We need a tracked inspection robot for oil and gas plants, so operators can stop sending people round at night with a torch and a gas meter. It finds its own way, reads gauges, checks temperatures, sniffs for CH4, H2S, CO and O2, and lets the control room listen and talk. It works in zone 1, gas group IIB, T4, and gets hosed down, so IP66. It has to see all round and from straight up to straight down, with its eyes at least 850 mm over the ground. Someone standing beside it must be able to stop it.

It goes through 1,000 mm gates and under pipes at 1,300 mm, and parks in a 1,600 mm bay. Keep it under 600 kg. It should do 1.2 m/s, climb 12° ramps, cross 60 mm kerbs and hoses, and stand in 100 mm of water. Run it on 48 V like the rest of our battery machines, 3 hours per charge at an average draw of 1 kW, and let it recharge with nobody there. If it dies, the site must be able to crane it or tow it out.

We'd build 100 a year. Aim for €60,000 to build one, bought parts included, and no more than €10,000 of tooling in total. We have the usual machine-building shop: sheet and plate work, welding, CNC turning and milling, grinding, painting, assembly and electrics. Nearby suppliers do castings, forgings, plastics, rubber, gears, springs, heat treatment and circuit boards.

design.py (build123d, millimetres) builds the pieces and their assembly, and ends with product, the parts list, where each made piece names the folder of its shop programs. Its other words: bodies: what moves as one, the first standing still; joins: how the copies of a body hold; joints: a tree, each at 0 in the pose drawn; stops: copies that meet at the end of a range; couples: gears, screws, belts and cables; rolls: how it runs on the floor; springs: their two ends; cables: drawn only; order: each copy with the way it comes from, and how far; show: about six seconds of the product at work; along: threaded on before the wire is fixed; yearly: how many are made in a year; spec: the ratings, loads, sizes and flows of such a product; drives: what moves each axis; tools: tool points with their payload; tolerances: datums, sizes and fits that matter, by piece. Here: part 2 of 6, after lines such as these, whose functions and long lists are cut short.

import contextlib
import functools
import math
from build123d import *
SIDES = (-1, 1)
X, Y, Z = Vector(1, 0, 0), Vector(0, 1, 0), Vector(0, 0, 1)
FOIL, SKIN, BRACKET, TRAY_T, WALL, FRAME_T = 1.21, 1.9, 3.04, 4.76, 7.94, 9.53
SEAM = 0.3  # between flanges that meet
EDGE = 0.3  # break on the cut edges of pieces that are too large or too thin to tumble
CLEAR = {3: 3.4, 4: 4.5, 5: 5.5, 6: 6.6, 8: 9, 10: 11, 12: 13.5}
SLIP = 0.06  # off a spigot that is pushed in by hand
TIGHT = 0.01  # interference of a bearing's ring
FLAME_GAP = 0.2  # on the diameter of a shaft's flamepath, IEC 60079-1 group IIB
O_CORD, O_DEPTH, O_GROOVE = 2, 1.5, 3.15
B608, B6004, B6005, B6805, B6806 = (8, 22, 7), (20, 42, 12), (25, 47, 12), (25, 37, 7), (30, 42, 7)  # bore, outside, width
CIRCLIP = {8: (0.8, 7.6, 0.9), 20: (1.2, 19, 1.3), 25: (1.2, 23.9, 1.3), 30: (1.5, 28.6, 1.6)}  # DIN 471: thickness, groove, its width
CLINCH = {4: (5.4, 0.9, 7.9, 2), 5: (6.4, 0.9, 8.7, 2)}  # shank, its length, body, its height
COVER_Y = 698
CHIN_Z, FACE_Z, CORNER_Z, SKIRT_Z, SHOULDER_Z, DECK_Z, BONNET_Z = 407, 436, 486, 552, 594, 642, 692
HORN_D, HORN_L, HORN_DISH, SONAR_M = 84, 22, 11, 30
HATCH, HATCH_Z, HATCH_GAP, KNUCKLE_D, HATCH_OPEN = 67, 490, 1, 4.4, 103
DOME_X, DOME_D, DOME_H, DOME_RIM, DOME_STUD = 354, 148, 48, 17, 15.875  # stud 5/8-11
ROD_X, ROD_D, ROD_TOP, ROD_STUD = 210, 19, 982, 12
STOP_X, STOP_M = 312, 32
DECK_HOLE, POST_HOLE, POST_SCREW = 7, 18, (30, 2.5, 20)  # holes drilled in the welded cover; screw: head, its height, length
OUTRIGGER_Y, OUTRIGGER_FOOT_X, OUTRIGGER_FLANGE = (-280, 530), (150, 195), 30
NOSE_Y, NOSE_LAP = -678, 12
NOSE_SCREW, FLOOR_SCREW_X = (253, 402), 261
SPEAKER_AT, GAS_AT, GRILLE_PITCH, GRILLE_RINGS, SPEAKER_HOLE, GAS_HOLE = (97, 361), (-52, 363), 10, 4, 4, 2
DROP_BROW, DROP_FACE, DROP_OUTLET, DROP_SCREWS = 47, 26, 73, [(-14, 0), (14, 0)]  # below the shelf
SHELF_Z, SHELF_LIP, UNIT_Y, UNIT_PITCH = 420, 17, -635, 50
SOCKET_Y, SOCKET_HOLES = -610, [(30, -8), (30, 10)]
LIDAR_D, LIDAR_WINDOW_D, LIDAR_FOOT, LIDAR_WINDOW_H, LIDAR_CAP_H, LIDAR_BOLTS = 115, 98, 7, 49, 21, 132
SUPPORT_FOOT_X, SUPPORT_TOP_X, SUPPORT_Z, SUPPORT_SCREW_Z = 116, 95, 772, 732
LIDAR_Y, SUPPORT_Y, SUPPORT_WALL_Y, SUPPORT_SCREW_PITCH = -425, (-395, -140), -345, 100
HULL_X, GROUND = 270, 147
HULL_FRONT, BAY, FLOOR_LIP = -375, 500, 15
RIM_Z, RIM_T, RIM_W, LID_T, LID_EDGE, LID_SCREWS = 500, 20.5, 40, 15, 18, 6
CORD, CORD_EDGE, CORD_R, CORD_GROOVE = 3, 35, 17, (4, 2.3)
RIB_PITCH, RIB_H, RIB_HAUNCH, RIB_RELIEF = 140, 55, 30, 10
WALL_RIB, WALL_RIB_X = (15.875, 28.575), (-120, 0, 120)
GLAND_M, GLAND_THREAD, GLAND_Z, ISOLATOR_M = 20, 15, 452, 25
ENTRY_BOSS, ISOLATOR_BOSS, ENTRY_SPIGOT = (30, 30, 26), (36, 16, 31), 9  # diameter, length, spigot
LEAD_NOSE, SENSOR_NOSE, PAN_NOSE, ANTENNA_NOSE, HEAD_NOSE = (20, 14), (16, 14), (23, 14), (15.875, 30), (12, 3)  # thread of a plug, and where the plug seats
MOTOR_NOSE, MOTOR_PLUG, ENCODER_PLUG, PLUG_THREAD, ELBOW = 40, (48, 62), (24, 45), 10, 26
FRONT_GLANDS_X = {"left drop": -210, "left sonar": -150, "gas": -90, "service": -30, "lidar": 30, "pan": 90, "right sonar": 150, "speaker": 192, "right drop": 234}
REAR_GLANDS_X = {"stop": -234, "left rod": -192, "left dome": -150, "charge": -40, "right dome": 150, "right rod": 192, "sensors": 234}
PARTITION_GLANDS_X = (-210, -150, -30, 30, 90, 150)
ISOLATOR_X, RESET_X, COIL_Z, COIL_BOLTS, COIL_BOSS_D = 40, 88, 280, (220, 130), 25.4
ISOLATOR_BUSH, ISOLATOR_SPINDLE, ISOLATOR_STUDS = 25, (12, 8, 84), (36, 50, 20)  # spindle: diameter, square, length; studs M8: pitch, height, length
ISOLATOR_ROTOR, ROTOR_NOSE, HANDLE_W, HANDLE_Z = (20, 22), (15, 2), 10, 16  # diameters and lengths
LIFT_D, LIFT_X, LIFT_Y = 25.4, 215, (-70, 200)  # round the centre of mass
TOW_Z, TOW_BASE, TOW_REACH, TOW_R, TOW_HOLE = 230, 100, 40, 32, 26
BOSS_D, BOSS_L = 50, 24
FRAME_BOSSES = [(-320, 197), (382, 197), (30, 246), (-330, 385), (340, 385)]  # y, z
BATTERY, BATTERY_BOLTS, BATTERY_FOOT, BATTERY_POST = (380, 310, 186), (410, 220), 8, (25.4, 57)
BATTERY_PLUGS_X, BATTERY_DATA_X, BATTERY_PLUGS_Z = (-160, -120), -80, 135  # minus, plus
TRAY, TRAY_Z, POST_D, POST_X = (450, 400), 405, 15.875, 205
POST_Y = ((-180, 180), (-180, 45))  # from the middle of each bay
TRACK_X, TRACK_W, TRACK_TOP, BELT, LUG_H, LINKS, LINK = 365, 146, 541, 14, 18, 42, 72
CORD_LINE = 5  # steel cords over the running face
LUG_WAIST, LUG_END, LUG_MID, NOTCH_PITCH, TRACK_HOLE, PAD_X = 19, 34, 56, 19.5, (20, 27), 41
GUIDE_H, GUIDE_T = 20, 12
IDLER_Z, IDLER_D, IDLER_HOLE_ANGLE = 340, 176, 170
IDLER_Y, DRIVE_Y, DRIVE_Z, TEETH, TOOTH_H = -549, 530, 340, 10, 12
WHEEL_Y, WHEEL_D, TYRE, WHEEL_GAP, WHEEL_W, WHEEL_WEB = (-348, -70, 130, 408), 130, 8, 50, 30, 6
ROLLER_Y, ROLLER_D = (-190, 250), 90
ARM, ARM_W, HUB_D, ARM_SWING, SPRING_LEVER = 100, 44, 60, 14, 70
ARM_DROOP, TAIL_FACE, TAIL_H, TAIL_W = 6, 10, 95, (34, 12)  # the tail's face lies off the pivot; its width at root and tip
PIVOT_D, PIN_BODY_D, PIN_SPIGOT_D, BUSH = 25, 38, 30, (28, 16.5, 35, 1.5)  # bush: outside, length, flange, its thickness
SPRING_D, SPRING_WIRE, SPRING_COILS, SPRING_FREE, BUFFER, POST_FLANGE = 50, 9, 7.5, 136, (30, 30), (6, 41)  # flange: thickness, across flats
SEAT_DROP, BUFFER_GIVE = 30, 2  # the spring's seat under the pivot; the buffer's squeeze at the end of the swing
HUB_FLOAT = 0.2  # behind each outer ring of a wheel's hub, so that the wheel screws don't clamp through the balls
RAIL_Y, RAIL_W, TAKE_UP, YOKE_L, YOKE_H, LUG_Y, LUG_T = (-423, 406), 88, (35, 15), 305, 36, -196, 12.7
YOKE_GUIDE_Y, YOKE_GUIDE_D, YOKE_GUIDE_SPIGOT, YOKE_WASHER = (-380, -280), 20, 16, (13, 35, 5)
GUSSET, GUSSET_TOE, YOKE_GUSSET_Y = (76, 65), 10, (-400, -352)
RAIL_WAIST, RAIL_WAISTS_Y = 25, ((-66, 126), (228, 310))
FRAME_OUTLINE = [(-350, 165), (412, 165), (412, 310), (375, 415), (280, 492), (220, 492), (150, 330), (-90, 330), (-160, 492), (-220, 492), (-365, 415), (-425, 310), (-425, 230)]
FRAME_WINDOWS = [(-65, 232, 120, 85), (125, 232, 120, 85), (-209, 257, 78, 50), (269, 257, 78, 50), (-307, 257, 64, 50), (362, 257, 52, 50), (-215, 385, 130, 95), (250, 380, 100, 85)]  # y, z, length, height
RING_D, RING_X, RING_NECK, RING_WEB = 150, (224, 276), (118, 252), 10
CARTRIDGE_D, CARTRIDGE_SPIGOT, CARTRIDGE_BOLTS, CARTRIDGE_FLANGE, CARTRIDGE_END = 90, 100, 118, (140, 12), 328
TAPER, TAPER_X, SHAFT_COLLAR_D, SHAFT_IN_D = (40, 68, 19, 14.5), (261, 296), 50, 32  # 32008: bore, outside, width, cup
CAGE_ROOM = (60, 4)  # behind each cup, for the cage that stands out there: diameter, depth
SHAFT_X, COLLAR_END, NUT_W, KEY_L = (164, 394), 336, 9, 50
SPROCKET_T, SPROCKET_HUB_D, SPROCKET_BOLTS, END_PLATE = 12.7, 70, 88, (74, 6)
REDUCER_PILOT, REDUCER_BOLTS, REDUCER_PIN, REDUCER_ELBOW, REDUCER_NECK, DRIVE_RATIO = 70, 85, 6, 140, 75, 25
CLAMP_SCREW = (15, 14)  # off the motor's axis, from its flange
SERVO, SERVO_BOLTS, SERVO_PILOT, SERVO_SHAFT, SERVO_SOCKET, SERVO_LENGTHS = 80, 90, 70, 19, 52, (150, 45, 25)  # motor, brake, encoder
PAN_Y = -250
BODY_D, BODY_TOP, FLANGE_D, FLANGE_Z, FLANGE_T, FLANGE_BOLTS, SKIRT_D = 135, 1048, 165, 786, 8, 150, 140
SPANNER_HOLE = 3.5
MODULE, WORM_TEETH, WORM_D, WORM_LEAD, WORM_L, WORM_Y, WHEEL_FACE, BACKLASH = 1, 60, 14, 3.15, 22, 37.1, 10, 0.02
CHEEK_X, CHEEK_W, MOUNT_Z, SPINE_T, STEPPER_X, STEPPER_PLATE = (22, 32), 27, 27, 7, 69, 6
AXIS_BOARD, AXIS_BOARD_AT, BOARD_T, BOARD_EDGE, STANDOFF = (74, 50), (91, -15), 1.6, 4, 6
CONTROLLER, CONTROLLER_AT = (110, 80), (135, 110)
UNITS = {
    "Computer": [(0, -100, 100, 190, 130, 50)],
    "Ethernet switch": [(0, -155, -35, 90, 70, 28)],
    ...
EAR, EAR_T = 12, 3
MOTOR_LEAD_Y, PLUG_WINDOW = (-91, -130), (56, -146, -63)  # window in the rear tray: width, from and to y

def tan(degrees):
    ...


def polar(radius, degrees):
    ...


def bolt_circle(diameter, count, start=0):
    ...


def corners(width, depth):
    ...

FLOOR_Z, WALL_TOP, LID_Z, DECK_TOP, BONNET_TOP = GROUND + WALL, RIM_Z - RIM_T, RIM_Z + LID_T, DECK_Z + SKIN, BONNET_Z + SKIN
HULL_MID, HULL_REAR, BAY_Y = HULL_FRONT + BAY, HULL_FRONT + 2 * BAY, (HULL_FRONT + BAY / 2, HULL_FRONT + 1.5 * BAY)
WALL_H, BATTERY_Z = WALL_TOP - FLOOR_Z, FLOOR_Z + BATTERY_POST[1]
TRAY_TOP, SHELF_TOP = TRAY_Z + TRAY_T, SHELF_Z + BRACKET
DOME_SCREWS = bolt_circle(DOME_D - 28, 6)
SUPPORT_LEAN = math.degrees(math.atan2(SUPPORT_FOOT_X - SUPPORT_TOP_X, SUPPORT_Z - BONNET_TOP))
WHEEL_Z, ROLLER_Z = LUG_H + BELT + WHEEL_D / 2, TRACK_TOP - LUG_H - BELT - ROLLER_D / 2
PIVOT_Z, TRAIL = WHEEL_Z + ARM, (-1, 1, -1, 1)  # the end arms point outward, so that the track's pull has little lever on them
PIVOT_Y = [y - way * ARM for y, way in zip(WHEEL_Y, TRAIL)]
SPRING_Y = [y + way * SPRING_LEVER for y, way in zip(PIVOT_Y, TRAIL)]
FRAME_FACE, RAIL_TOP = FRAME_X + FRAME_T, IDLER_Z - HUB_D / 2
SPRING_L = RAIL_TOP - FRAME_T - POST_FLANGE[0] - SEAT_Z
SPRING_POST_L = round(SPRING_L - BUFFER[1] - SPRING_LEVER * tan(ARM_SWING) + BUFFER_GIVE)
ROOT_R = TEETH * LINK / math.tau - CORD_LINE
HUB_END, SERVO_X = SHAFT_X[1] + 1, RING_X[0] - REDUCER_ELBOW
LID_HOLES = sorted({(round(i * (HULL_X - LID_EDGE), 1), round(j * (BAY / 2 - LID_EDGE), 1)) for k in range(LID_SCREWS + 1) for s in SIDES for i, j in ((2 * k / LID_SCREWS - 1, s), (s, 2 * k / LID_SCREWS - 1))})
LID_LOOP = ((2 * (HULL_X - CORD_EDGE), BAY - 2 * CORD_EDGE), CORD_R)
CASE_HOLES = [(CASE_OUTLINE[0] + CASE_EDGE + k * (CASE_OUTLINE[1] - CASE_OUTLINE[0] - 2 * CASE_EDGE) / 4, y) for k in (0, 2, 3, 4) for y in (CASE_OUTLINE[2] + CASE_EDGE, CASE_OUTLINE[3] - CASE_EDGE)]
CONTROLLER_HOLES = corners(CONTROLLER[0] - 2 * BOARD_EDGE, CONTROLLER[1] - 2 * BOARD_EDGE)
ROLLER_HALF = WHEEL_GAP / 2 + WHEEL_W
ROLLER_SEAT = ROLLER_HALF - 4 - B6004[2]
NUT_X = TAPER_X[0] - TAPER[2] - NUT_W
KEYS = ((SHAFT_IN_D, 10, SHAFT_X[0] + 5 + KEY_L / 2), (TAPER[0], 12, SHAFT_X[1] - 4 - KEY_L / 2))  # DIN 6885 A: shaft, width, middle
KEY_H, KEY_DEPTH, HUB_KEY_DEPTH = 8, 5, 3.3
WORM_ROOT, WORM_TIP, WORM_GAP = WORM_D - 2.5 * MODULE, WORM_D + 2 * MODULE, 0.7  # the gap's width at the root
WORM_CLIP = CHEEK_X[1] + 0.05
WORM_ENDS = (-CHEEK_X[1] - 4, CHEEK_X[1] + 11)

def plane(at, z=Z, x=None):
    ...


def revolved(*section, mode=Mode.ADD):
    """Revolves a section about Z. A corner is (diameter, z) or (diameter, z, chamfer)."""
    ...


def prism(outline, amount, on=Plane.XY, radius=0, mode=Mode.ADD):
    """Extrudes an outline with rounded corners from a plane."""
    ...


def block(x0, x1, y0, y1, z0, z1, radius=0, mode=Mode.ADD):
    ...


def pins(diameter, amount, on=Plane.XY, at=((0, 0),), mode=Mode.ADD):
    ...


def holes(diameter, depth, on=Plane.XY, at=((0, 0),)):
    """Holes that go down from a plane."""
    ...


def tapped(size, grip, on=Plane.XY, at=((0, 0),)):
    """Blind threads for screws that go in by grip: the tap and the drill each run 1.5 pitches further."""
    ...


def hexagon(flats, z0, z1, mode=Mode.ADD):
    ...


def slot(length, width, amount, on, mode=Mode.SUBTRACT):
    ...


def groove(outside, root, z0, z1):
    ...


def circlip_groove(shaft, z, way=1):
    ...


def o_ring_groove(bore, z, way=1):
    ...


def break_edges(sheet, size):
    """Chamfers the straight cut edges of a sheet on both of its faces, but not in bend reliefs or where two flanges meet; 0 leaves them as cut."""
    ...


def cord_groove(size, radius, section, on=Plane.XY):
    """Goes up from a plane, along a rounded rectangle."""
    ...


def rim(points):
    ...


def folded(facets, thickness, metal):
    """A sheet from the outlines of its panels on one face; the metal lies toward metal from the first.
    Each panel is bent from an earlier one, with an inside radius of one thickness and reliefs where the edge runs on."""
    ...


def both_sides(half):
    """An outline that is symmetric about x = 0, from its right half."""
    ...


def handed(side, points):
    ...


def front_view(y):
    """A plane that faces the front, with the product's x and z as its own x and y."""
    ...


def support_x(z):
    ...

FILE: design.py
def support_screw_planes(side):
    """On the inner face of a leaning side."""
    out = (side * polar(1, SUPPORT_LEAN)[0], 0, polar(1, SUPPORT_LEAN)[1])
    return [plane((side * support_x(SUPPORT_SCREW_Z), PAN_Y + s * SUPPORT_SCREW_PITCH / 2, SUPPORT_SCREW_Z), out, Y) for s in SIDES]


def make_lidar_support(edge=EDGE):
    """The two leaning side supports and the top plate, which reaches over the lidar."""
    front, rear = SUPPORT_Y
    top = both_sides([(SUPPORT_TOP_X, rear, SUPPORT_Z), (SUPPORT_TOP_X, front, SUPPORT_Z), (LIDAR_D / 3, LIDAR_Y - LIDAR_D / 2, SUPPORT_Z)])
    side = [top[0], top[1], (SUPPORT_FOOT_X, front, BONNET_TOP), (SUPPORT_FOOT_X, rear, BONNET_TOP)]
    with BuildPart() as support:
        folded([top, side, handed(-1, side)], BRACKET, Z)
        holes(SKIRT_D + 4, BRACKET, Plane.XY.offset(SUPPORT_Z + BRACKET), [(0, PAN_Y)])
        for s in SIDES:
            for on in support_screw_planes(s):
                holes(CLEAR[5], BRACKET, on.offset(BRACKET))
        break_edges(support.part, edge)
    return support.part


def make_support_wall():
    with BuildPart() as wall:
        prism(both_sides([(SUPPORT_FOOT_X, BONNET_TOP), (support_x(SUPPORT_Z - 3), SUPPORT_Z - 3), (SUPPORT_TOP_X - 3, SUPPORT_Z)]), BRACKET, front_view(0))
    return wall.part


def make_support_foot():
    half, top = SUPPORT_SCREW_PITCH / 2 + 15, SUPPORT_SCREW_Z + 12
    edge = [(SUPPORT_FOOT_X, half, BONNET_TOP), (SUPPORT_FOOT_X, -half, BONNET_TOP)]
    with BuildPart() as foot:
        folded([edge + [(SUPPORT_FOOT_X - 30, -half, BONNET_TOP), (SUPPORT_FOOT_X - 30, half, BONNET_TOP)], edge + [(support_x(top), -half, top), (support_x(top), half, top)]], BRACKET, Z)
        for on in support_screw_planes(1):
            holes(CLINCH[5][0], BRACKET, plane(on.origin - Y * PAN_Y, on.z_dir, Y))
    return foot.part


# ---------------------------------------------------------------- Bought units on the cover and in the nose


def make_lidar_base():
    with BuildPart() as base:
        revolved((0, 0), (LIDAR_WINDOW_D + 8, 0), (LIDAR_WINDOW_D + 8, LIDAR_FOOT, 2), (0, LIDAR_FOOT))
        for way in (X, Y):
            slot(LIDAR_BOLTS + 12, 16, 1.5, plane((0, 0, 0), Z, way), Mode.ADD)
        holes(CLEAR[4], 1.5, Plane.XY.offset(1.5), bolt_circle(LIDAR_BOLTS, 4))
        pins(16, -16)  # cable outlet
    return base.part


def make_lidar_window():
    with BuildPart() as window:
        pins(LIDAR_WINDOW_D, LIDAR_WINDOW_H, Plane.XY.offset(LIDAR_FOOT))
    return window.part


def make_lidar_cap():
    low = LIDAR_FOOT + LIDAR_WINDOW_H
    with BuildPart() as cap:
        revolved((0, low), (LIDAR_D, low, 1), (LIDAR_D, low + LIDAR_CAP_H, 1), (0, low + LIDAR_CAP_H))
    return cap.part


def make_dome_antenna_base():
    with BuildPart() as base:
        revolved((0, -18), (DOME_STUD, -18), (DOME_STUD, 0), (58, 0), (DOME_D - 28, 12), (DOME_D - 8, DOME_RIM - 2), (0, DOME_RIM - 2))
        pins(10, 56, plane((0, 0, 5.5), -Y))  # capped test socket
        underside = Plane.XY.offset(DOME_RIM - 7)
        pins(9, 5, underside, DOME_SCREWS)  # bosses of the radome's screws
        pins(5.5, 2, underside, DOME_SCREWS, Mode.SUBTRACT)
    return base.part


def make_dome_antenna_radome():
    r, foot = DOME_D / 2, DOME_RIM + 8
    with BuildPart() as radome:
        with BuildSketch(Plane.XZ):
            with BuildLine():
                Polyline((0, DOME_H), (0, DOME_RIM - 2), (r - 4, DOME_RIM - 2))
                ThreePointArc((r - 4, DOME_RIM - 2), (r, DOME_RIM + 2), (r - 4, DOME_RIM + 6))  # the rim's bead
                Line((r - 4, DOME_RIM + 6), (r - 5, foot))
                RadiusArc((r - 5, foot), (0, DOME_H), -((r - 5) ** 2 + (DOME_H - foot) ** 2) / (2 * (DOME_H - foot)))
            make_face()
        revolve(axis=Axis.Z)
    return radome.part


def make_rod_antenna():
    top = ROD_TOP - DECK_TOP
    with BuildPart() as rod:
        revolved((0, -16), (ROD_STUD, -16), (ROD_STUD, 0), (ROD_D, 0), (ROD_D, top - 8), (ROD_D + 1, top - 8), (ROD_D + 1, top, 1.5), (0, top))
    return rod.part


def make_stop_button_body():
    with BuildPart() as body:
        revolved((0, -48), (STOP_M - 2, -48), (STOP_M - 2, -16), (STOP_M, -16), (STOP_M, 0), (70, 0), (70, 8, 0.8), (38, 8), (38, 22, 0.5), (30.4, 22), (30.4, 12), (0, 12))
        holes(3, 7, Plane.XY.offset(8), bolt_circle(71, 36))  # ribbed rim
    return body.part


def make_stop_button_head():
    with BuildPart() as head:
        revolved((0, 17), (30, 17), (30, 41), (37, 41.5), (37, 45, 1), (0, 45))
    return head.part


def make_ultrasonic_sensor():
    with BuildPart() as sensor:
        revolved((0, -60), (SONAR_M, -60, 1), (SONAR_M, 0), (SONAR_M + 2.5, 0), (SONAR_M + 2.5, 4, 0.5), (0, 4))
    return sensor.part


def hung_unit(width, depth, centre_z, mouth):
    """A flameproof box that hangs under the shelf, with a round mouth behind a grille."""
    drop, front = centre_z - SHELF_Z, NOSE_Y + 1 - UNIT_Y
    block(-width / 2, width / 2, front + 14, front + depth, drop - 50, 0, 8)
    pins(mouth, 14, front_view(front + 14), [(0, drop)])
    holes(mouth - 8, 8, front_view(front), [(0, drop)])
    pins(18, -14, front_view(front + depth), [(0, drop)])
    holes(5, 12, at=[(s * UNIT_PITCH / 2, 0) for s in SIDES])


def make_loudspeaker():
    with BuildPart() as speaker:
        hung_unit(100, 80, SPEAKER_AT[1], 94)
    return speaker.part


def make_gas_detector():
    with BuildPart() as detector:
        hung_unit(130, 100, GAS_AT[1], 94)
        pins(16, 5, front_view(NOSE_Y + 9 - UNIT_Y), [(x, GAS_AT[1] - SHELF_Z + z) for x, z in bolt_circle(48, 4, 45)])  # a cell for each gas
    return detector.part


def make_drop_sensor():
    """Looks 45 degrees down through its window, at the ground 260 ahead of a track or 510 behind the robot."""
    front, back, low = -24, 20, -DROP_OUTLET - 17
    with BuildPart() as sensor:
        prism([(front, 0), (back, 0), (back, low), (front + DROP_FACE, low), (front + DROP_FACE, -DROP_BROW - DROP_FACE), (front, -DROP_BROW)], 48, Plane.YZ.offset(-24))
        pins(16, 2, plane((0, front + DROP_FACE / 2, -DROP_BROW - DROP_FACE / 2), (0, -1, -1)), [(s * 9, 0) for s in SIDES])
        pins(14, -12, front_view(back), [(0, -DROP_OUTLET)])
        holes(5, 12, at=DROP_SCREWS)
    return sensor.part


def make_service_socket():
    height, front = HATCH_Z - SHELF_TOP, -COVER_Y + 22 - SOCKET_Y
    with BuildPart() as socket:
        block(-20, 37, -15, 17, 0, 5, 3)
        block(-20, 20, -15, -9, 5, height)
        pins(50, -9 - front, front_view(-9), [(0, height)])
        holes(38, 10, front_view(front), [(0, height)])
        holes(CLEAR[4], 5, Plane.XY.offset(5), SOCKET_HOLES)
    return socket.part


# ---------------------------------------------------------------- Hull: two flameproof bays, ribbed for an explosion of 7.5 bar inside


def make_hull_floor(edge=EDGE):
    with BuildPart() as floor:
        block(-HULL_X, HULL_X, -BAY - FLOOR_LIP, BAY, 0, WALL)
        tapped(4, 8, front_view(-BAY - FLOOR_LIP), [(s * FLOOR_SCREW_X, WALL / 2) for s in SIDES])
        break_edges(floor.part, edge)
    return floor.part


def make_hull_side():
    with BuildPart() as side:
        block(-BAY, BAY, 0, WALL_H, -WALL / 2, WALL / 2)
        holes(RING_D + SEAM, WALL, Plane.XY.offset(WALL / 2), [(DRIVE_Y - HULL_MID, DRIVE_Z - FLOOR_Z)])
    return side.part


def cross_wall(entries):
    """entries: the boss and the x of each cable entry."""
    with BuildPart() as wall:
        block(WALL - HULL_X, HULL_X - WALL, 0, WALL_H, -WALL / 2, WALL / 2)
        for boss, x in entries:
            holes(boss[2] + SEAM, WALL, Plane.XY.offset(WALL / 2), [(x, GLAND_Z - FLOOR_Z)])
    return wall.part


def make_front_wall():
    return cross_wall([(ENTRY_BOSS, x) for x in FRONT_GLANDS_X.values()])


def make_partition():
    return cross_wall([(ENTRY_BOSS, x) for x in PARTITION_GLANDS_X])


def make_rear_wall():
    return cross_wall([(ISOLATOR_BOSS, ISOLATOR_X), *[(ENTRY_BOSS, x) for x in (RESET_X, *REAR_GLANDS_X.values())]])


def threaded_boss(size, diameter, length, spigot):
    """Tapped through, ISO metric with a pitch of 1.5: IEC 60079-1 asks 8 mm and five threads."""
    with BuildPart() as boss:
        revolved((size, -ENTRY_SPIGOT), (spigot, -ENTRY_SPIGOT, 0.5), (spigot, 0), (diameter, 0), (diameter, length, 0.5), (size, length))
    return boss.part


def make_entry_boss():
    return threaded_boss(GLAND_M, *ENTRY_BOSS)


def make_isolator_boss():
    return threaded_boss(ISOLATOR_M, *ISOLATOR_BOSS)


def make_tow_lug():
    """Takes a shackle; it stands in line with a side of the hull, and guards the charging receiver."""
    with BuildPart() as lug:
        with BuildSketch(Plane.XY.offset(-LUG_T / 2)) as outline:
            Polygon((0, -TOW_BASE / 2), (TOW_REACH + TOW_R, -TOW_R), (TOW_REACH + TOW_R, TOW_R), (0, TOW_BASE / 2), align=None)
            fillet(outline.vertices().group_by(Axis.X)[-1], TOW_R)
        extrude(amount=LUG_T)
        holes(TOW_HOLE, LUG_T, Plane.XY.offset(LUG_T / 2), [(TOW_REACH, 0)])
    return lug.part


def make_lifting_post():
    """Takes an eye bolt DIN 580 M12. The deck is clamped on its end, and so braced against a bump."""
    with BuildPart() as post:
        pins(LIFT_D, DECK_Z - LID_Z)
        tapped(12, 21, Plane.XY.offset(DECK_Z - LID_Z))
    return post.part


def make_post_screw():
    """Has 3 of play all round in the deck's hole, which its head covers; it gives way to the eye bolt."""
    head, height, length = POST_SCREW
    with BuildPart() as screw:
        revolved((0, -length), (12, -length, 1), (12, 0), (head, 0, 0.3), (head, height, 1), (0, height))
        groove(12, 9.4, -3, 0)
        holes(SPANNER_HOLE, height, Plane.XY.offset(height), bolt_circle(head - 7, 2))
    return screw.part


def make_hull_rib():
    """A U across floor and sides; its corners clear their welds."""
    outer, inner = HULL_X - WALL, HULL_X - RIM_W
    with BuildPart() as rib:
        with BuildSketch(Plane.XY.offset(-FRAME_T / 2)) as outline:
            Polygon(*both_sides([(outer - RIB_RELIEF, 0), (outer, RIB_RELIEF), (outer, WALL_H), (inner, WALL_H), (inner, RIB_H)]), align=None)
            fillet(outline.vertices().filter_by_position(Axis.Y, RIB_H - 1, RIB_H + 1), RIB_HAUNCH)
        extrude(amount=FRAME_T)
    return rib.part


def make_wall_rib():
    with BuildPart() as rib:
        block(-WALL_RIB[0] / 2, WALL_RIB[0] / 2, 0, WALL_RIB[1], 0, WALL_H)
    return rib.part


def make_hull_rim():
    with BuildPart() as frame:
        block(-HULL_X, HULL_X, -BAY, BAY, -RIM_T, 0)
        for s in SIDES:
            block(RIM_W - HULL_X, HULL_X - RIM_W, s * RIM_W, s * (BAY - RIM_W), -RIM_T, 0, 12, Mode.SUBTRACT)
            tapped(10, 25 - LID_T, plane((0, s * BAY / 2, 0)), LID_HOLES)
    return frame.part


def make_cord_seal(size, radius, cord):
    with BuildPart() as seal:
        with BuildSketch(mode=Mode.PRIVATE) as loop:
            RectangleRounded(*size, radius)
        path = loop.sketch.wire()
        with BuildSketch(Plane(path @ 0, z_dir=path % 0)):
            Circle(cord / 2)
        sweep(path=path)
    return seal.part


def lid(bay):
    top = Plane.XY.offset(LID_T)
    block(-HULL_X, HULL_X, 1 - BAY / 2, BAY / 2 - 1, 0, LID_T, 8)
    cord_groove(*LID_LOOP, CORD_GROOVE)  # inside the ring of screws
    holes(CLEAR[10], LID_T, top, LID_HOLES)
    tapped(6, 7, top, [(s * x, OUTRIGGER_Y[bay] - BAY_Y[bay]) for x in OUTRIGGER_FOOT_X for s in SIDES])
    return top


def under_case(x, y):
    """From the pan drive's own axes to the front lid's."""
    return (-y, PAN_Y - BAY_Y[0] + x)


def make_front_lid():
    with BuildPart() as cover:
        tapped(6, 7, lid(0), [under_case(*p) for p in CASE_HOLES])
    return cover.part


def make_rear_lid():
    with BuildPart() as cover:
        lid(1)
    return cover.part


def make_hull_boss():
    with BuildPart() as boss:
        revolved((12, 0), (BOSS_D, 0, 1), (BOSS_D, BOSS_L, 1), (12, BOSS_L))
    return boss.part


def make_coil_boss():
    with BuildPart() as boss:
        pins(COIL_BOSS_D, BOSS_L)
        holes(12, BOSS_L, Plane.XY.offset(BOSS_L))
    return boss.part


def make_battery_post():
    with BuildPart() as post:
        pins(*BATTERY_POST)
        tapped(12, 25 - BATTERY_FOOT, Plane.XY.offset(BATTERY_POST[1]))
    return post.part


def make_tray_post():
    with BuildPart() as post:
        pins(POST_D, TRAY_Z - FLOOR_Z)
        tapped(6, 12, Plane.XY.offset(TRAY_Z - FLOOR_Z))
    return post.part


def unit_screws(bay):
    return [(x + s * (width + EAR) / 2, y) for copies in UNITS.values() for b, x, y, width, _, _ in copies if b == bay for s in SIDES]


def tray(bay):
    top = Plane.XY.offset(TRAY_T)
    block(-TRAY[0] / 2, TRAY[0] / 2, -TRAY[1] / 2, TRAY[1] / 2, 0, TRAY_T, 12)
    holes(CLEAR[6] + 0.4, TRAY_T, top, [(s * POST_X, y) for y in POST_Y[bay] for s in SIDES])
    holes(4, TRAY_T, top, unit_screws(bay))
    return top


def make_front_tray():
    with BuildPart() as plate:
        top = tray(0)
        holes(3, TRAY_T, top, [(CONTROLLER_AT[0] + x, CONTROLLER_AT[1] + y) for x, y in CONTROLLER_HOLES])
    return plate.part


def make_rear_tray():
    width, *ends = PLUG_WINDOW
    with BuildPart() as plate:
        tray(1)
        for s in SIDES:
            block(s * SERVO_X - width / 2, s * SERVO_X + width / 2, *ends, 0, TRAY_T, 10, Mode.SUBTRACT)
    return plate.part


def unit_ears(width):
    block(-width / 2 - EAR, width / 2 + EAR, -8, 8, 0, EAR_T, 2)
    holes(CLEAR[4], EAR_T, Plane.XY.offset(EAR_T), [(s * (width + EAR) / 2, 0) for s in SIDES])


def make_electronics_unit(name):
    """A bought module: its case, two ears and a row of plugs on top."""
    _, _, _, width, depth, height = UNITS[name][0]
    with BuildPart() as unit:
        block(-width / 2, width / 2, -depth / 2, depth / 2, 0, height - 8, 3)
        unit_ears(width)
        block(4 - width / 2, width / 2 - 4, -7, 7, height - 8, height)
        for y in range(12, depth // 2 - 4, 8):  # cooling ribs
            for s in SIDES:
                block(4 - width / 2, width / 2 - 4, s * y - 1, s * y + 1, height - 8, height - 3)
    return unit.part


def bare_board(size, screws):
    with BuildPart() as board:
        block(-size[0] / 2, size[0] / 2, -size[1] / 2, size[1] / 2, 0, BOARD_T)
        holes(3.2, BOARD_T, Plane.XY.offset(BOARD_T), screws)
    return board.part


def make_controller_board():
    return bare_board(CONTROLLER, CONTROLLER_HOLES)


def make_battery():
    width, depth, height = BATTERY
    with BuildPart() as battery:
        block(-width / 2, width / 2, -depth / 2, depth / 2, 0, height, 8)
        for y in (-BATTERY_BOLTS[1] / 2, BATTERY_BOLTS[1] / 2):
            block(-BATTERY_BOLTS[0] / 2 - 15, BATTERY_BOLTS[0] / 2 + 15, y - 20, y + 20, 0, BATTERY_FOOT, 8)
        holes(CLEAR[12], BATTERY_FOOT, Plane.XY.offset(BATTERY_FOOT), corners(*BATTERY_BOLTS))
        pins(26, -14, front_view(depth / 2), [(x, BATTERY_PLUGS_Z) for x in BATTERY_PLUGS_X])
        pins(16, -14, front_view(depth / 2), [(BATTERY_DATA_X, BATTERY_PLUGS_Z)])
    return battery.part


def make_cable_gland(bore):
    with BuildPart() as gland:
        revolved((0, -GLAND_THREAD), (GLAND_M, -GLAND_THREAD, 0.8), (GLAND_M, 0), (21, 0), (21, 26, 3), (0, 26))
        hexagon(24, 0, 6)
        hexagon(24, 9, 19)
        holes(bore, 26 + GLAND_THREAD, Plane.XY.offset(26))
    return gland.part


def make_entry_socket(nose, seat):
    """Screws into an entry, and takes a plug on its threaded nose."""
    body = max(nose, GLAND_M) + 3
    with BuildPart() as socket:
        revolved((0, -GLAND_THREAD), (GLAND_M, -GLAND_THREAD, 0.8), (GLAND_M, 0), (body, 0), (body, seat, 0.5), (nose, seat), (nose, seat + PLUG_THREAD - 0.5, 0.6), (0, seat + PLUG_THREAD - 0.5))
        hexagon(body + 1, 0, 8)
    return socket.part


def make_plug(nose, diameter, length):
    with BuildPart() as plug:
        revolved((nose, 0, 0.4), (diameter, 0, 0.5), (diameter, length / 2, 0.5), (diameter - 4, length / 2), (diameter - 4, length, 1.5), (0, length), (0, PLUG_THREAD), (nose, PLUG_THREAD))
    return plug.part


def elbow_z(diameter, length):
    return length - diameter / 2 + 3


def make_elbow_plug(nose, diameter, length):
    """Its lead leaves toward +y."""
    with BuildPart() as plug:
        revolved((nose, 0, 0.4), (diameter, 0, 0.5), (diameter, PLUG_THREAD + 2, 0.5), (diameter - 4, PLUG_THREAD + 2), (diameter - 4, length, 1), (0, length), (0, PLUG_THREAD), (nose, PLUG_THREAD))
        pins(diameter - 9, ELBOW, plane((0, 0, elbow_z(diameter, length)), Y))
    return plug.part


def make_reset_button():
    with BuildPart() as button:
        revolved((0, -45), (18, -45), (18, -GLAND_THREAD), (GLAND_M, -GLAND_THREAD), (GLAND_M, 0), (30, 0), (30, 20, 1), (24, 20), (24, 18), (0, 18))
    return button.part


def make_cable_sleeve(hole, bore, length):
    with BuildPart() as sleeve:
        revolved((bore, -length), (hole, -length, 0.5), (hole, 0), (hole + 3, 0), (hole + 3, 1.5, 0.4), (bore, 1.5, 0.4))
    return sleeve.part


def isolator_axis():
    """On the switch's rear face, in its own axes."""
    return plane((0, UNITS["Isolator"][0][4] / 2, GLAND_Z - TRAY_TOP), Y)


def make_isolator():
    """Stands on the rear tray, with its two studs to the front."""
    (_, _, _, width, depth, height), (pitch, level, length) = UNITS["Isolator"][0], ISOLATOR_STUDS
    studs = [(s * pitch / 2, level) for s in SIDES]
    with BuildPart() as switch:
        block(-width / 2, width / 2, -depth / 2, depth / 2, 0, height, 4)
        unit_ears(width)
        pins(18, 5, front_view(-depth / 2), studs)
        pins(8, length, front_view(-depth / 2), studs)
        holes(ROTOR_NOSE[0] + 0.1, ROTOR_NOSE[1], isolator_axis())
        holes(ISOLATOR_ROTOR[0] + 0.1, ISOLATOR_ROTOR[1] - ROTOR_NOSE[1] + 0.2, isolator_axis().offset(0.1 - ROTOR_NOSE[1]))
    return switch.part


def make_isolator_rotor():
    """Its coupler floats, and takes up what the tray lies off the spindle."""
    (diameter, length), socket = ISOLATOR_ROTOR, ISOLATOR_SPINDLE[1] / 2 + 0.05
    with BuildPart() as rotor:
        pins(ROTOR_NOSE[0], -length)
        pins(diameter, length - ROTOR_NOSE[1], Plane.XY.offset(-length))
        block(-socket, socket, -socket, socket, 2 - length, 0, mode=Mode.SUBTRACT)
    return rotor.part


def make_isolator_bush():
    """The spindle's flamepath; its lug stops the handle at on and at off."""
    bore = ISOLATOR_SPINDLE[0] + 0.1
    with BuildPart() as bush:
        revolved((bore, -ISOLATOR_BUSH), (ISOLATOR_M, -ISOLATOR_BUSH, 0.8), (ISOLATOR_M, 0), (44, 0), (44, HANDLE_Z, 2), (bore, HANDLE_Z))
        block(HANDLE_W / 2, 14, -14, -HANDLE_W / 2, HANDLE_Z, HANDLE_Z + 5)
    return bush.part


def make_isolator_handle():
    diameter, square, length = ISOLATOR_SPINDLE
    with BuildPart() as handle:
        block(-24, 24, -HANDLE_W / 2, HANDLE_W / 2, HANDLE_Z + 0.1, HANDLE_Z + 18, 4)
        pins(diameter, -ISOLATOR_BUSH - HANDLE_Z - 0.1, Plane.XY.offset(HANDLE_Z + 0.1))
        block(-square / 2, square / 2, -square / 2, square / 2, -length, -ISOLATOR_BUSH)
    return handle.part


def make_charging_receiver():
    width, height = COIL_BOLTS
    with BuildPart() as coil:
        block(-width / 2 - 20, width / 2 + 20, -height / 2 - 20, height / 2 + 20, 0, 8, 16)
        block(20 - width / 2, width / 2 - 20, -height / 2 - 20, height / 2 + 20, 8, 42, 20)
        holes(CLEAR[12], 8, Plane.XY.offset(8), corners(width, height))
        pins(18, 12, plane((-REAR_GLANDS_X["charge"], height / 2 + 20, 28), Y))
    return coil.part


# ---------------------------------------------------------------- Tracks and running gear


@functools.cache
def track_wraps():
    """Each wheel that the track wraps: centre (y, z), radius, and the angles at which the track meets and leaves it."""
    wheels = [((WHEEL_Y[0], WHEEL_Z), WHEEL_D / 2), ((WHEEL_Y[-1], WHEEL_Z), WHEEL_D / 2), ((DRIVE_Y, DRIVE_Z), ROOT_R),
              *[((y, ROLLER_Z), ROLLER_D / 2) for y in reversed(ROLLER_Y)], ((IDLER_Y, IDLER_Z), IDLER_D / 2)]
    leave = [math.degrees(math.atan2(b[1] - a[1], b[0] - a[0]) - math.acos((r - q) / math.dist(a, b))) for (a, r), (b, q) in rim(wheels)]
    return [(Vector(c), r, leave[k - 1] % 360, leave[k - 1] % 360 + (leave[k] - leave[k - 1]) % 360) for k, (c, r) in enumerate(wheels)]

@functools.cache
def track_links():
    """Point on the running face and outward angle at every half pitch, the first at a sprocket hole."""
    runs = []
    for (c, r, a0, a1), (d, q, _, _) in rim(track_wraps()):
        runs.append((math.radians(a1 - a0) * (r + CORD_LINE), c, r, a0, a1))
        runs.append(((d + Vector(polar(q, a1)) - c - Vector(polar(r, a1))).length, c, r, a1, a1))
    total = sum(run[0] for run in runs)
    start = sum(run[0] for run in runs[:-2]) + math.radians(IDLER_HOLE_ANGLE - runs[-2][3]) * (IDLER_D / 2 + CORD_LINE)
    links = []
    for k in range(2 * LINKS):
        s = (start + k * total / (2 * LINKS)) % total
        for length, c, r, a0, a1 in runs:
            if s <= length:
                angle = a0 + (a1 - a0) * s / length
                links.append((c + Vector(polar(r, angle)) + Vector(polar(s * (a0 == a1), angle + 90)), angle))
                break
            s -= length
    return links


def sprocket_angle():
    """A tooth stands in the rearmost hole."""
    return max(track_links()[::2], key=lambda link: link[0].X)[1]


def make_track():
    """Built in the XY plane: x to the rear, y up."""
    half, hole_w, hole_l = TRACK_W / 2, *TRACK_HOLE
    with BuildPart() as lug:  # x across, z outward from the running face
        bow = [(half, LUG_END / 2), (LUG_MID / 2, LUG_WAIST / 2)]
        prism(both_sides(bow[::-1] + [(x, -y) for x, y in bow]), LUG_H + 4, Plane.XY.offset(BELT - 4))
        for k in range(-2, 3):
            wide, top = 5 if abs(k) < 2 else 3, BELT + LUG_H
            prism([(k * NOTCH_PITCH - wide, top), (k * NOTCH_PITCH + wide, top), (k * NOTCH_PITCH, top - 6)], LUG_END, front_view(LUG_END / 2), mode=Mode.SUBTRACT)
        for s in SIDES:  # guide horns
            prism([(-13, 2), (13, 2), (5, -GUIDE_H), (-5, -GUIDE_H)], s * GUIDE_T, Plane.YZ.offset(s * (hole_w / 2 + 0.5)))
    with BuildPart() as pads:
        for s in SIDES:
            block(s * PAD_X - 9.5, s * PAD_X + 9.5, -6, 6, BELT - 2, BELT + 8)
    with BuildPart() as hole:
        block(-hole_w / 2, hole_w / 2, -hole_l / 2, hole_l / 2, -4, BELT + 1)
    places = [Location(plane(p, (*polar(1, angle), 0), Z)) for p, angle in track_links()]
    with BuildPart() as track:
        with BuildSketch():
            for more, mode in ((BELT, Mode.ADD), (0, Mode.SUBTRACT)):
                with BuildLine():
                    for (c, r, a0, a1), (d, q, _, _) in rim(track_wraps()):
                        CenterArc(c, r + more, a0, a1 - a0)
                        Line(c + Vector(polar(r + more, a1)), d + Vector(polar(q + more, a1)))
                make_face(mode=mode)
        extrude(amount=half, both=True)
        add([at * hole.part for at in places[::2]], mode=Mode.SUBTRACT)
        add([at * pads.part for at in places[::2]] + [at * lug.part for at in places[1::2]])
    return track.part


def make_track_frame(edge=EDGE):
    top = Plane.XY.offset(FRAME_T / 2)
    with BuildPart() as frame:
        prism(FRAME_OUTLINE, -FRAME_T, top, 20)
        for y, z, length, height in FRAME_WINDOWS:
            block(y - length / 2, y + length / 2, z - height / 2, z + height / 2, -FRAME_T, FRAME_T, 20, Mode.SUBTRACT)
        holes(CLEAR[12] + 0.5, FRAME_T, top, FRAME_BOSSES)
        holes(PIN_SPIGOT_D + SEAM, FRAME_T, top, [(y, PIVOT_Z) for y in PIVOT_Y] + [(y, ROLLER_Z) for y in ROLLER_Y])
        break_edges(frame.part, edge)
    return frame.part


def make_spring_rail(edge=EDGE):
    top = Plane.XY.offset(FRAME_T / 2)
    with BuildPart() as rail:
        block(FRAME_FACE - TRACK_X, FRAME_FACE - TRACK_X + RAIL_W, *RAIL_Y, -FRAME_T / 2, FRAME_T / 2)
        fillet(rail.edges().filter_by(Axis.Z).group_by(Axis.X)[-1], 12)
        for ends in RAIL_WAISTS_Y:
            block(FRAME_FACE - TRACK_X + RAIL_WAIST, RAIL_W, *ends, -FRAME_T, FRAME_T, 25, Mode.SUBTRACT)
        holes(CLEAR[12], FRAME_T, top, [(0, y) for y in SPRING_Y])
        holes(YOKE_GUIDE_SPIGOT + 0.1, FRAME_T, top, [(0, y) for y in YOKE_GUIDE_Y])
        break_edges(rail.part, edge)
    return rail.part


def make_yoke_guide():
    """Two of them keep the yoke in line; they end just under its top, so that the washers clamp it."""
    with BuildPart() as guide:
        revolved((0, -FRAME_T), (YOKE_GUIDE_SPIGOT, -FRAME_T, 1), (YOKE_GUIDE_SPIGOT, 0), (YOKE_GUIDE_D, 0), (YOKE_GUIDE_D, YOKE_H - 1, 1), (0, YOKE_H - 1))
        tapped(12, 26, Plane.XY.offset(YOKE_H - 1))
    return guide.part


def make_rail_gusset():
    width, height = GUSSET
    with BuildPart() as gusset:
        prism([(0, -6), (6, 0), (width, 0), (width, -GUSSET_TOE), (GUSSET_TOE, -height), (0, -height)], WALL, Plane.XY.offset(-WALL / 2))
    return gusset.part


def make_jack_lug():
    with BuildPart() as lug:
        block(-20, 20, -YOKE_H / 2, YOKE_H / 2, 0, LUG_T)
        fillet(lug.edges().filter_by(Axis.Z).group_by(Axis.Y)[-1], 10)
        holes(12, LUG_T, Plane.XY.offset(LUG_T))
    return lug.part


def make_pivot_pin():
    shoulder = TRACK_X - ARM_W / 2 - BUSH[3] - 0.1 - FRAME_FACE
    clip = shoulder + ARM_W + 2 * BUSH[3] + 0.2
    with BuildPart() as pin:
        revolved((0, -FRAME_T), (PIN_SPIGOT_D, -FRAME_T, 1), (PIN_SPIGOT_D, 0), (PIN_BODY_D, 0, 0.5), (PIN_BODY_D, shoulder, 1), (PIVOT_D - 0.14, shoulder), (PIVOT_D - 0.14, clip + 5, 1), (0, clip + 5))
        circlip_groove(PIVOT_D, clip)
    return pin.part


def bearing_hub(at):
    """Seats for two 6004, one from each side."""
    bore, shoulder = B6004[1] - TIGHT, ARM_W / 2 - B6004[2] - HUB_FLOAT
    for s in SIDES:
        with BuildPart() as seat:
            revolved((0, 0), (B6004[1] - 5, 0), (B6004[1] - 5, shoulder), (bore, shoulder), (bore, ARM_W / 2 - 0.5), (bore + 1, ARM_W / 2), (0, ARM_W / 2))
        add(plane((*at, 0), Z * s).location * seat.part, mode=Mode.SUBTRACT)


def corner_near(sketch, point):
    return sketch.vertices().sort_by_distance((*point, 0))[0]


def make_swing_arm():
    """The wheel's axle lies on +X; the spring's seat rises at 45 degrees. The tail meets a gusset of the rail before the spring is slack."""
    seat, length = SPRING_LEVER + SPRING_D / 2 + 5, ARM * math.sqrt(2)
    corner_r = 8.5
    wall = SPRING_LEVER - SPRING_D / 2 - corner_r - 1
    tip, heel, nook, brow = [tuple(Vector(p).rotate(Axis.Z, 45))[:2] for p in ((seat, -SEAT_DROP), (seat, -seat), (wall, -SEAT_DROP), (wall, HUB_D / 4))]
    drooped = [(TAIL_FACE, 0), (TAIL_FACE, TAIL_H), (TAIL_FACE - TAIL_W[1], TAIL_H), (TAIL_FACE - TAIL_W[0], 0)]
    tail = [tuple(Vector(p).rotate(Axis.Z, 45 + ARM_DROOP))[:2] for p in drooped]
    with BuildPart() as arm:
        with BuildSketch() as outline:
            SlotCenterPoint((length / 2, 0), (0, 0), HUB_D)
            Polygon(nook, heel, tip, align=None)
            Polygon(nook, tip, brow, align=None, mode=Mode.SUBTRACT)
            Polygon(*tail, align=None)
            roots = [tuple(Vector(p) + (Vector(q) - Vector(p)) / 4)[:2] for p, q in (tail[:2], tail[:1:-1])]
            fillet([corner_near(outline, p) for p in (nook, (heel[0] - HUB_D / 2, HUB_D / 2), *roots)], corner_r)
            fillet([corner_near(outline, p) for p in (tip, brow, *tail[1:3])], 4)
        extrude(amount=ARM_W / 2, both=True)
        holes(BUSH[0], ARM_W, Plane.XY.offset(ARM_W / 2))
        holes(25, ARM_W, Plane.XY.offset(ARM_W / 2), [(length / 2, 0)])
        bearing_hub((length, 0))
        tapped(8, 20, plane(Vector(SPRING_LEVER, -SEAT_DROP).rotate(Axis.Z, 45), (-1, 1, 0), Z))
    return arm.part


def make_idler_yoke():
    back, forward = TAKE_UP
    with BuildPart() as yoke:
        with BuildSketch() as outline:
            Polygon((0, -HUB_D / 2), (YOKE_L, -HUB_D / 2), (YOKE_L, YOKE_H - HUB_D / 2), (2.5 * HUB_D, YOKE_H - HUB_D / 2), (0, YOKE_H - HUB_D / 2), align=None)
            Circle(HUB_D / 2)
            fillet(corner_near(outline, (HUB_D / 2, YOKE_H - HUB_D / 2)), 40)
        extrude(amount=ARM_W / 2, both=True)
        chamfer(yoke.edges().filter_by(Plane.XY), EDGE)
        bearing_hub((0, 0))
        middle, width = sum(YOKE_GUIDE_Y) / 2 - IDLER_Y + (forward - back) / 2, YOKE_GUIDE_D + 0.1
        slot(YOKE_GUIDE_Y[1] - YOKE_GUIDE_Y[0] + back + forward + width, width, YOKE_H, plane((middle, -HUB_D / 2, 0), Y))
    return yoke.part


def make_wheel_axle():
    collar, end, seat = ARM_W / 2 - B6004[2], ARM_W / 2 + 15, B6004[0] + TIGHT
    with BuildPart() as axle:
        revolved((0, -end), (seat, -end, 1), (seat, -collar), (25, -collar), (25, collar), (seat, collar), (seat, end, 1), (0, end))
        for s in SIDES:
            tapped(10, 15, plane((0, 0, s * end), Z * s))
    return axle.part


def twin_wheel(diameter):
    """One half of a twin wheel; z runs outward from the track's middle."""
    inner, outer, nose = WHEEL_GAP / 2, WHEEL_GAP / 2 + WHEEL_W, ARM_W / 2
    bore, seat = B6004[0] + TIGHT + SLIP, nose + 16
    with BuildPart() as wheel:
        revolved((bore, nose, 0.5), (26, nose), (30, inner), (diameter, inner, 1), (diameter, outer, 1), (diameter - 12, outer), (diameter - 36, seat + WHEEL_WEB), (CLEAR[10], seat + WHEEL_WEB), (CLEAR[10], seat), (bore, seat))
        holes(diameter // 8, WHEEL_W, Plane.XY.offset(outer), bolt_circle(diameter * 0.5, 6))
    return wheel.part


def make_road_wheel():
    return twin_wheel(WHEEL_D - 2 * TYRE)


def make_idler_wheel():
    return twin_wheel(IDLER_D)


def make_tyre():
    inner, outer = WHEEL_GAP / 2, WHEEL_GAP / 2 + WHEEL_W
    with BuildPart() as tyre:
        revolved((WHEEL_D - 2 * TYRE + 0.1, inner), (WHEEL_D, inner, 2), (WHEEL_D, outer, 2), (WHEEL_D - 2 * TYRE + 0.1, outer))
    return tyre.part


def make_spring():
    with BuildPart() as spring:
        revolved((SPRING_D - 2 * SPRING_WIRE, 0), (SPRING_D, 0), (SPRING_D, SPRING_L), (SPRING_D - 2 * SPRING_WIRE, SPRING_L))
    return spring.part


def make_spring_post():
    """Hangs in the spring by its flange, which a spanner holds against the screw."""
    thick, flats = POST_FLANGE
    with BuildPart() as post:
        revolved((0, -SPRING_POST_L), (24, -SPRING_POST_L, 1), (24, -24), (BUFFER[0], -12), (BUFFER[0], 0), (SPRING_D, 0, 0.5), (SPRING_D, thick, 0.5), (0, thick))
        for s in SIDES:
            block(-SPRING_D, SPRING_D, *sorted((s * flats / 2, s * SPRING_D)), 1.5, thick, mode=Mode.SUBTRACT)
        tapped(12, 21, Plane.XY.offset(thick))
    return post.part


def make_bump_stop():
    with BuildPart() as buffer:
        pins(*BUFFER)
        pins(8, -20)
    return buffer.part


def make_return_roller():
    waist, bore = ROLLER_D - 2 * GUIDE_H - 4, B6004[1] - TIGHT
    half = [(bore - 5, ROLLER_SEAT), (bore, ROLLER_SEAT), (bore, ROLLER_HALF, 0.5), (ROLLER_D, ROLLER_HALF, 2), (ROLLER_D, WHEEL_GAP / 2), (waist, WHEEL_GAP / 2)]
    with BuildPart() as roller:
        revolved(*half, *[(d, -z, *more) for d, z, *more in reversed(half)])
    return roller.part


def make_roller_axle():
    shoulder, clip = (TRACK_X + s * (ROLLER_SEAT + B6004[2]) - FRAME_FACE for s in SIDES)
    with BuildPart() as axle:
        revolved((0, -FRAME_T), (PIN_SPIGOT_D, -FRAME_T, 1), (PIN_SPIGOT_D, 0), (38, 0, 0.5), (38, 4, 0.5), (26, 4), (26, shoulder), (B6004[0], shoulder), (B6004[0], clip + 4.1, 1), (0, clip + 4.1))
        circlip_groove(B6004[0], clip + 0.1)
    return axle.part


# ---------------------------------------------------------------- Track drive: z is the product's x, outward


def make_drive_ring():
    """The reducer is screwed to its web from outside, before the cartridge closes the bore."""
    (inner, outer), (neck_d, neck) = RING_X, RING_NECK
    web = Plane.XY.offset(inner + RING_WEB)
    with BuildPart() as ring:
        revolved((REDUCER_PILOT, inner, 0.5), (neck_d, inner, 1), (neck_d, neck), (RING_D, neck, 1), (RING_D, outer, 1), (CARTRIDGE_SPIGOT, outer, 1), (CARTRIDGE_SPIGOT, inner + RING_WEB), (REDUCER_PILOT, inner + RING_WEB))
        tapped(10, 13, Plane.XY.offset(outer), bolt_circle(CARTRIDGE_BOLTS, 6))
        holes(CLEAR[8], RING_WEB, web, bolt_circle(REDUCER_BOLTS, 6, 30))
        holes(REDUCER_PIN + 0.2, RING_WEB, web, [(REDUCER_BOLTS / 2, 0)])
    return ring.part


def make_bearing_cartridge():
    start, face = RING_X[0] + RING_WEB + 9, RING_X[1]
    flange_d, flange_t = CARTRIDGE_FLANGE
    path, seat, (room, deep) = TAPER[0] + FLAME_GAP, TAPER[1] - 4 * TIGHT, CAGE_ROOM
    with BuildPart() as cartridge:
        revolved((seat, start, 0.8), (CARTRIDGE_SPIGOT - SLIP, start, 1), (CARTRIDGE_SPIGOT - SLIP, face), (flange_d, face, 0.5), (flange_d, face + flange_t, 1), (CARTRIDGE_D - 2, face + flange_t),
                 (CARTRIDGE_D - 2, CARTRIDGE_END, 1), (seat, CARTRIDGE_END, 0.8), (seat, TAPER_X[1]), (room, TAPER_X[1]), (room, TAPER_X[1] - deep), (path, TAPER_X[1] - deep, 0.3),
                 (path, TAPER_X[0] + deep, 0.3), (room, TAPER_X[0] + deep), (room, TAPER_X[0]), (seat, TAPER_X[0]))
        o_ring_groove(CARTRIDGE_SPIGOT, face - 3, -1)
        holes(CLEAR[10], flange_t, Plane.XY.offset(face + flange_t), bolt_circle(CARTRIDGE_BOLTS, 6))
    return cartridge.part


def key_plane(shaft, middle):
    return plane((shaft / 2 - KEY_DEPTH, 0, middle), X, Z)


def make_output_shaft():
    inner, outer = SHAFT_X
    seat, collar, relief = TAPER[0], TAPER_X[1] + TAPER[2], NUT_X + NUT_W + 0.5
    with BuildPart() as shaft:
        revolved((0, inner), (SHAFT_IN_D, inner, 1), (SHAFT_IN_D, NUT_X - 2), (seat, NUT_X - 2, 1), (seat, relief), (seat + 2 * TIGHT, relief + O_GROOVE), (seat + 2 * TIGHT, collar), (SHAFT_COLLAR_D, collar, 0.5), (SHAFT_COLLAR_D, COLLAR_END, 1),
                 (seat - SLIP, COLLAR_END), (seat - SLIP, outer, 1), (0, outer))
        groove(seat, seat - 2.4, relief, relief + O_GROOVE)  # ends the thread M40 x 1.5
        for d, width, middle in KEYS:
            slot(KEY_L, width, KEY_H, key_plane(d, middle))
        tapped(12, 23, Plane.XY.offset(outer))
    return shaft.part


def make_sprocket_hub():
    start, flange = CARTRIDGE_END - 6, TRACK_X - SPROCKET_T / 2
    with BuildPart() as hub:  # its cup overlaps the cartridge as a dirt labyrinth
        revolved((TAPER[0], COLLAR_END, 0.8), (SHAFT_COLLAR_D + 4, COLLAR_END), (SHAFT_COLLAR_D + 4, CARTRIDGE_END + 2), (CARTRIDGE_D, CARTRIDGE_END + 2), (CARTRIDGE_D, start, 0.5), (CARTRIDGE_D + 8, start, 0.5),
                 (CARTRIDGE_D + 8, flange - 14), (SPROCKET_BOLTS + 22, flange - 14, 0.5), (SPROCKET_BOLTS + 22, flange, 0.5), (SPROCKET_HUB_D - 0.2, flange), (SPROCKET_HUB_D - 0.2, HUB_END, 1), (TAPER[0], HUB_END, 0.8))
        block(0, TAPER[0] / 2 + HUB_KEY_DEPTH, -KEYS[1][1] / 2, KEYS[1][1] / 2, COLLAR_END, HUB_END, mode=Mode.SUBTRACT)
        tapped(8, 12.3, Plane.XY.offset(flange), bolt_circle(SPROCKET_BOLTS, 6, 30))
    return hub.part


def make_sprocket():
    top = Plane.XY.offset(SPROCKET_T / 2)
    with BuildPart() as sprocket:
        with BuildSketch(top) as outline:
            Circle(ROOT_R)
            with PolarLocations(0, TEETH):
                Polygon((ROOT_R - 4, -11.5), (ROOT_R + TOOTH_H, -5.5), (ROOT_R + TOOTH_H, 5.5), (ROOT_R - 4, 11.5), align=None)
            fillet(outline.vertices(), 3.5)
        extrude(amount=-SPROCKET_T)
        holes(SPROCKET_HUB_D, SPROCKET_T, top)
        holes(CLEAR[8], SPROCKET_T, top, bolt_circle(SPROCKET_BOLTS, 6, 30))
        holes(36, SPROCKET_T, top, bolt_circle(156, 6))
    return sprocket.part


def make_end_plate():
    """Keeps the sprocket on its hub when its six screws are taken out to tow the robot."""
    with BuildPart() as plate:
        revolved((CLEAR[12], 0), (END_PLATE[0], 0, 0.5), (END_PLATE[0], END_PLATE[1], 2), (CLEAR[12], END_PLATE[1]))
    return plate.part


def taper_race(z):
    return 29.5 + z * tan(14)


def make_taper_bearing_cup():
    with BuildPart() as cup:
        revolved((2 * taper_race(0) - 2.6, 0), (TAPER[1], 0, 0.8), (TAPER[1], TAPER[3]), (2 * taper_race(TAPER[3]) - 2.6, TAPER[3]))
    return cup.part


def make_taper_bearing_cone():
    with BuildPart() as cone:  # with its rollers and cage
        revolved((TAPER[0], 0), (48, 0), (2 * taper_race(2) - 2.68, 2), (2 * taper_race(15) - 2.68, 15), (54, 16), (54, TAPER[2]), (TAPER[0], TAPER[2], 0.8))
    return cone.part


def make_shaft_lock_nut():
    with BuildPart() as nut:  # KM 8
        revolved((TAPER[0], 0), (58, 0, 0.5), (58, NUT_W - 3), (50, NUT_W), (TAPER[0], NUT_W))
        for angle in (0, 90, 180, 270):
            prism([(26.5, -3), (30, -3), (30, 3), (26.5, 3)], NUT_W, plane((0, 0, 0), Z, (*polar(1, angle), 0)), mode=Mode.SUBTRACT)
    return nut.part


def make_key(width):
    with BuildPart() as key:
        slot(KEY_L, width, KEY_H, Plane.XY, Mode.ADD)
        chamfer(key.edges().group_by(Axis.Z)[0] + key.edges().group_by(Axis.Z)[-1], 0.5)
    return key.part


REDUCER_INPUT = plane((-REDUCER_NECK, 0, -REDUCER_ELBOW), -X, Y)


def make_reducer_housing():
    """The output flange lies on z = 0; the motor's flange looks to -x."""
    with BuildPart() as housing:
        revolved((0, -REDUCER_ELBOW - 42), (104, -REDUCER_ELBOW - 42, 6), (104, -92), (112, -92, 2), (112, 0), (REDUCER_PILOT - 0.04, 0), (REDUCER_PILOT - 0.04, 5, 1), (64, 5), (64, 0), (0, 0))
        prism(bolt_circle(SERVO * math.sqrt(2), 4, 45), -45, REDUCER_INPUT, 6)
        holes(8, 18, at=bolt_circle(REDUCER_BOLTS, 6, 30))
        pins(REDUCER_PIN, 5, at=[(REDUCER_BOLTS / 2, 0)])
        holes(50.2, REDUCER_ELBOW)
        holes(84.4, 20.2, Plane.XY.offset(-69.9))
        holes(30.2, REDUCER_NECK + 16, REDUCER_INPUT)
        holes(58, 24, REDUCER_INPUT)
        holes(12, SERVO / 2, plane((CLAMP_SCREW[1] - REDUCER_NECK, 0, -REDUCER_ELBOW - SERVO / 2), -Z), [(0, s * CLAMP_SCREW[0]) for s in SIDES])
        holes(SERVO_PILOT, 4, REDUCER_INPUT)
        holes(6, 16, REDUCER_INPUT, bolt_circle(SERVO_BOLTS, 4, 45))
    return housing.part


def make_reducer_output():
    with BuildPart() as sleeve:
        pins(50, 15.2 - REDUCER_ELBOW)
        pins(84, -20, Plane.XY.offset(-70))  # planet carrier
        holes(SHAFT_IN_D + 0.03, 62)
        block(0, SHAFT_IN_D / 2 + HUB_KEY_DEPTH, -KEYS[0][1] / 2, KEYS[0][1] / 2, -62, 0, mode=Mode.SUBTRACT)
    return sleeve.part


def make_reducer_input():
    with BuildPart() as pinion:  # z runs from the motor's flange into the reducer
        revolved((SERVO_SHAFT, 6, 0.5), (48, 6), (48, 22), (30, 22), (30, REDUCER_NECK + 15), (0, REDUCER_NECK + 15), (0, 37), (SERVO_SHAFT, 37))
        block(-0.75, 0.75, 0, 25, 6, 37, mode=Mode.SUBTRACT)
        for diameter, start, depth in ((11, 30, 23), (CLEAR[6], 7, 7), (6, 0, 30)):
            holes(diameter, depth, plane((start, *CLAMP_SCREW), X))
    return pinion.part


def make_servo_motor():
    with BuildPart() as motor:
        block(-SERVO / 2, SERVO / 2, -SERVO / 2, SERVO / 2, -10, 0, 6)
        prism([polar(43.3, 45 * k + 22.5) for k in range(8)], -SERVO_LENGTHS[0])
        holes(14, SERVO_LENGTHS[0], Plane.XY.offset(-10), bolt_circle(SERVO_BOLTS, 4, 45))
        pins(SERVO_PILOT - 0.04, 3)
        holes(CLEAR[6], 10, at=bolt_circle(SERVO_BOLTS, 4, 45))
        holes(44.6, SERVO_LENGTHS[0] - 30, Plane.XY.offset(-15))
        holes(SERVO_SHAFT + 0.2, SERVO_LENGTHS[0] + 3, Plane.XY.offset(3))
    return motor.part


def make_servo_rotor():
    motor, brake, _ = SERVO_LENGTHS
    with BuildPart() as rotor:
        revolved((0, 35), (SERVO_SHAFT, 35, 1), (SERVO_SHAFT, -15.1), (44, -15.1), (44, 15.1 - motor), (SERVO_SHAFT, 15.1 - motor), (SERVO_SHAFT, 2 - motor - brake), (0, 2 - motor - brake))
    return rotor.part


def servo_socket(y):
    """The end of a socket, in the motor's axes."""
    return plane((0, -SERVO_SOCKET, BAY_Y[1] + y - DRIVE_Y + REDUCER_NECK), -Y)


def make_servo_brake():
    motor, brake, _ = SERVO_LENGTHS
    with BuildPart() as case:
        revolved((SERVO_SHAFT + 0.2, -motor), (76, -motor), (76, -motor - brake, 1), (SERVO_SHAFT + 0.2, -motor - brake))
        pins(MOTOR_NOSE, -22, servo_socket(MOTOR_LEAD_Y[0]))
    return case.part


def make_servo_encoder():
    start = -sum(SERVO_LENGTHS[:2])
    with BuildPart() as case:
        revolved((0, start), (72, start), (72, start - SERVO_LENGTHS[2], 2), (0, start - SERVO_LENGTHS[2]))
        pins(LEAD_NOSE[0], -18, servo_socket(MOTOR_LEAD_Y[1]))
    return case.part


# ---------------------------------------------------------------- Worm drive, the same for pan and tilt


def make_worm():
    """Right-handed, one start, along Z; a gap lies on +X at z = 0."""
    half, journal, shoulder = WORM_L / 2, B608[0], CHEEK_X[1] - B608[2]
    deep = (WORM_TIP - WORM_ROOT) / 2 + 0.3
    with BuildPart() as gap:
        with BuildLine() as path:
            Helix(WORM_LEAD, WORM_LEAD, WORM_D / 2)
        with BuildSketch(Plane.XZ):
            Polygon(*[(WORM_ROOT / 2 + r, s * (WORM_GAP / 2 + r * tan(20))) for r, s in ((0, -1), (deep, -1), (deep, 1), (0, 1))], align=None)
        sweep(path=path.line, is_frenet=True)
    with BuildPart() as worm:
        revolved((0, WORM_ENDS[0]), (journal, WORM_ENDS[0], 0.5), (journal, -shoulder), (11, -shoulder), (11, -half - 2.5), (WORM_TIP, -half), (WORM_TIP, half), (11, half + 2.5), (11, shoulder),
                 (journal, shoulder), (journal, WORM_ENDS[1], 0.5), (0, WORM_ENDS[1]))
        for s in SIDES:
            circlip_groove(journal, s * (WORM_CLIP + CIRCLIP[journal][0]), -s)  # its outer wall takes the thrust
        for turn in range(-5, 5):
            add(Pos(0, 0, turn * WORM_LEAD) * gap.part, mode=Mode.SUBTRACT)
    return worm.part
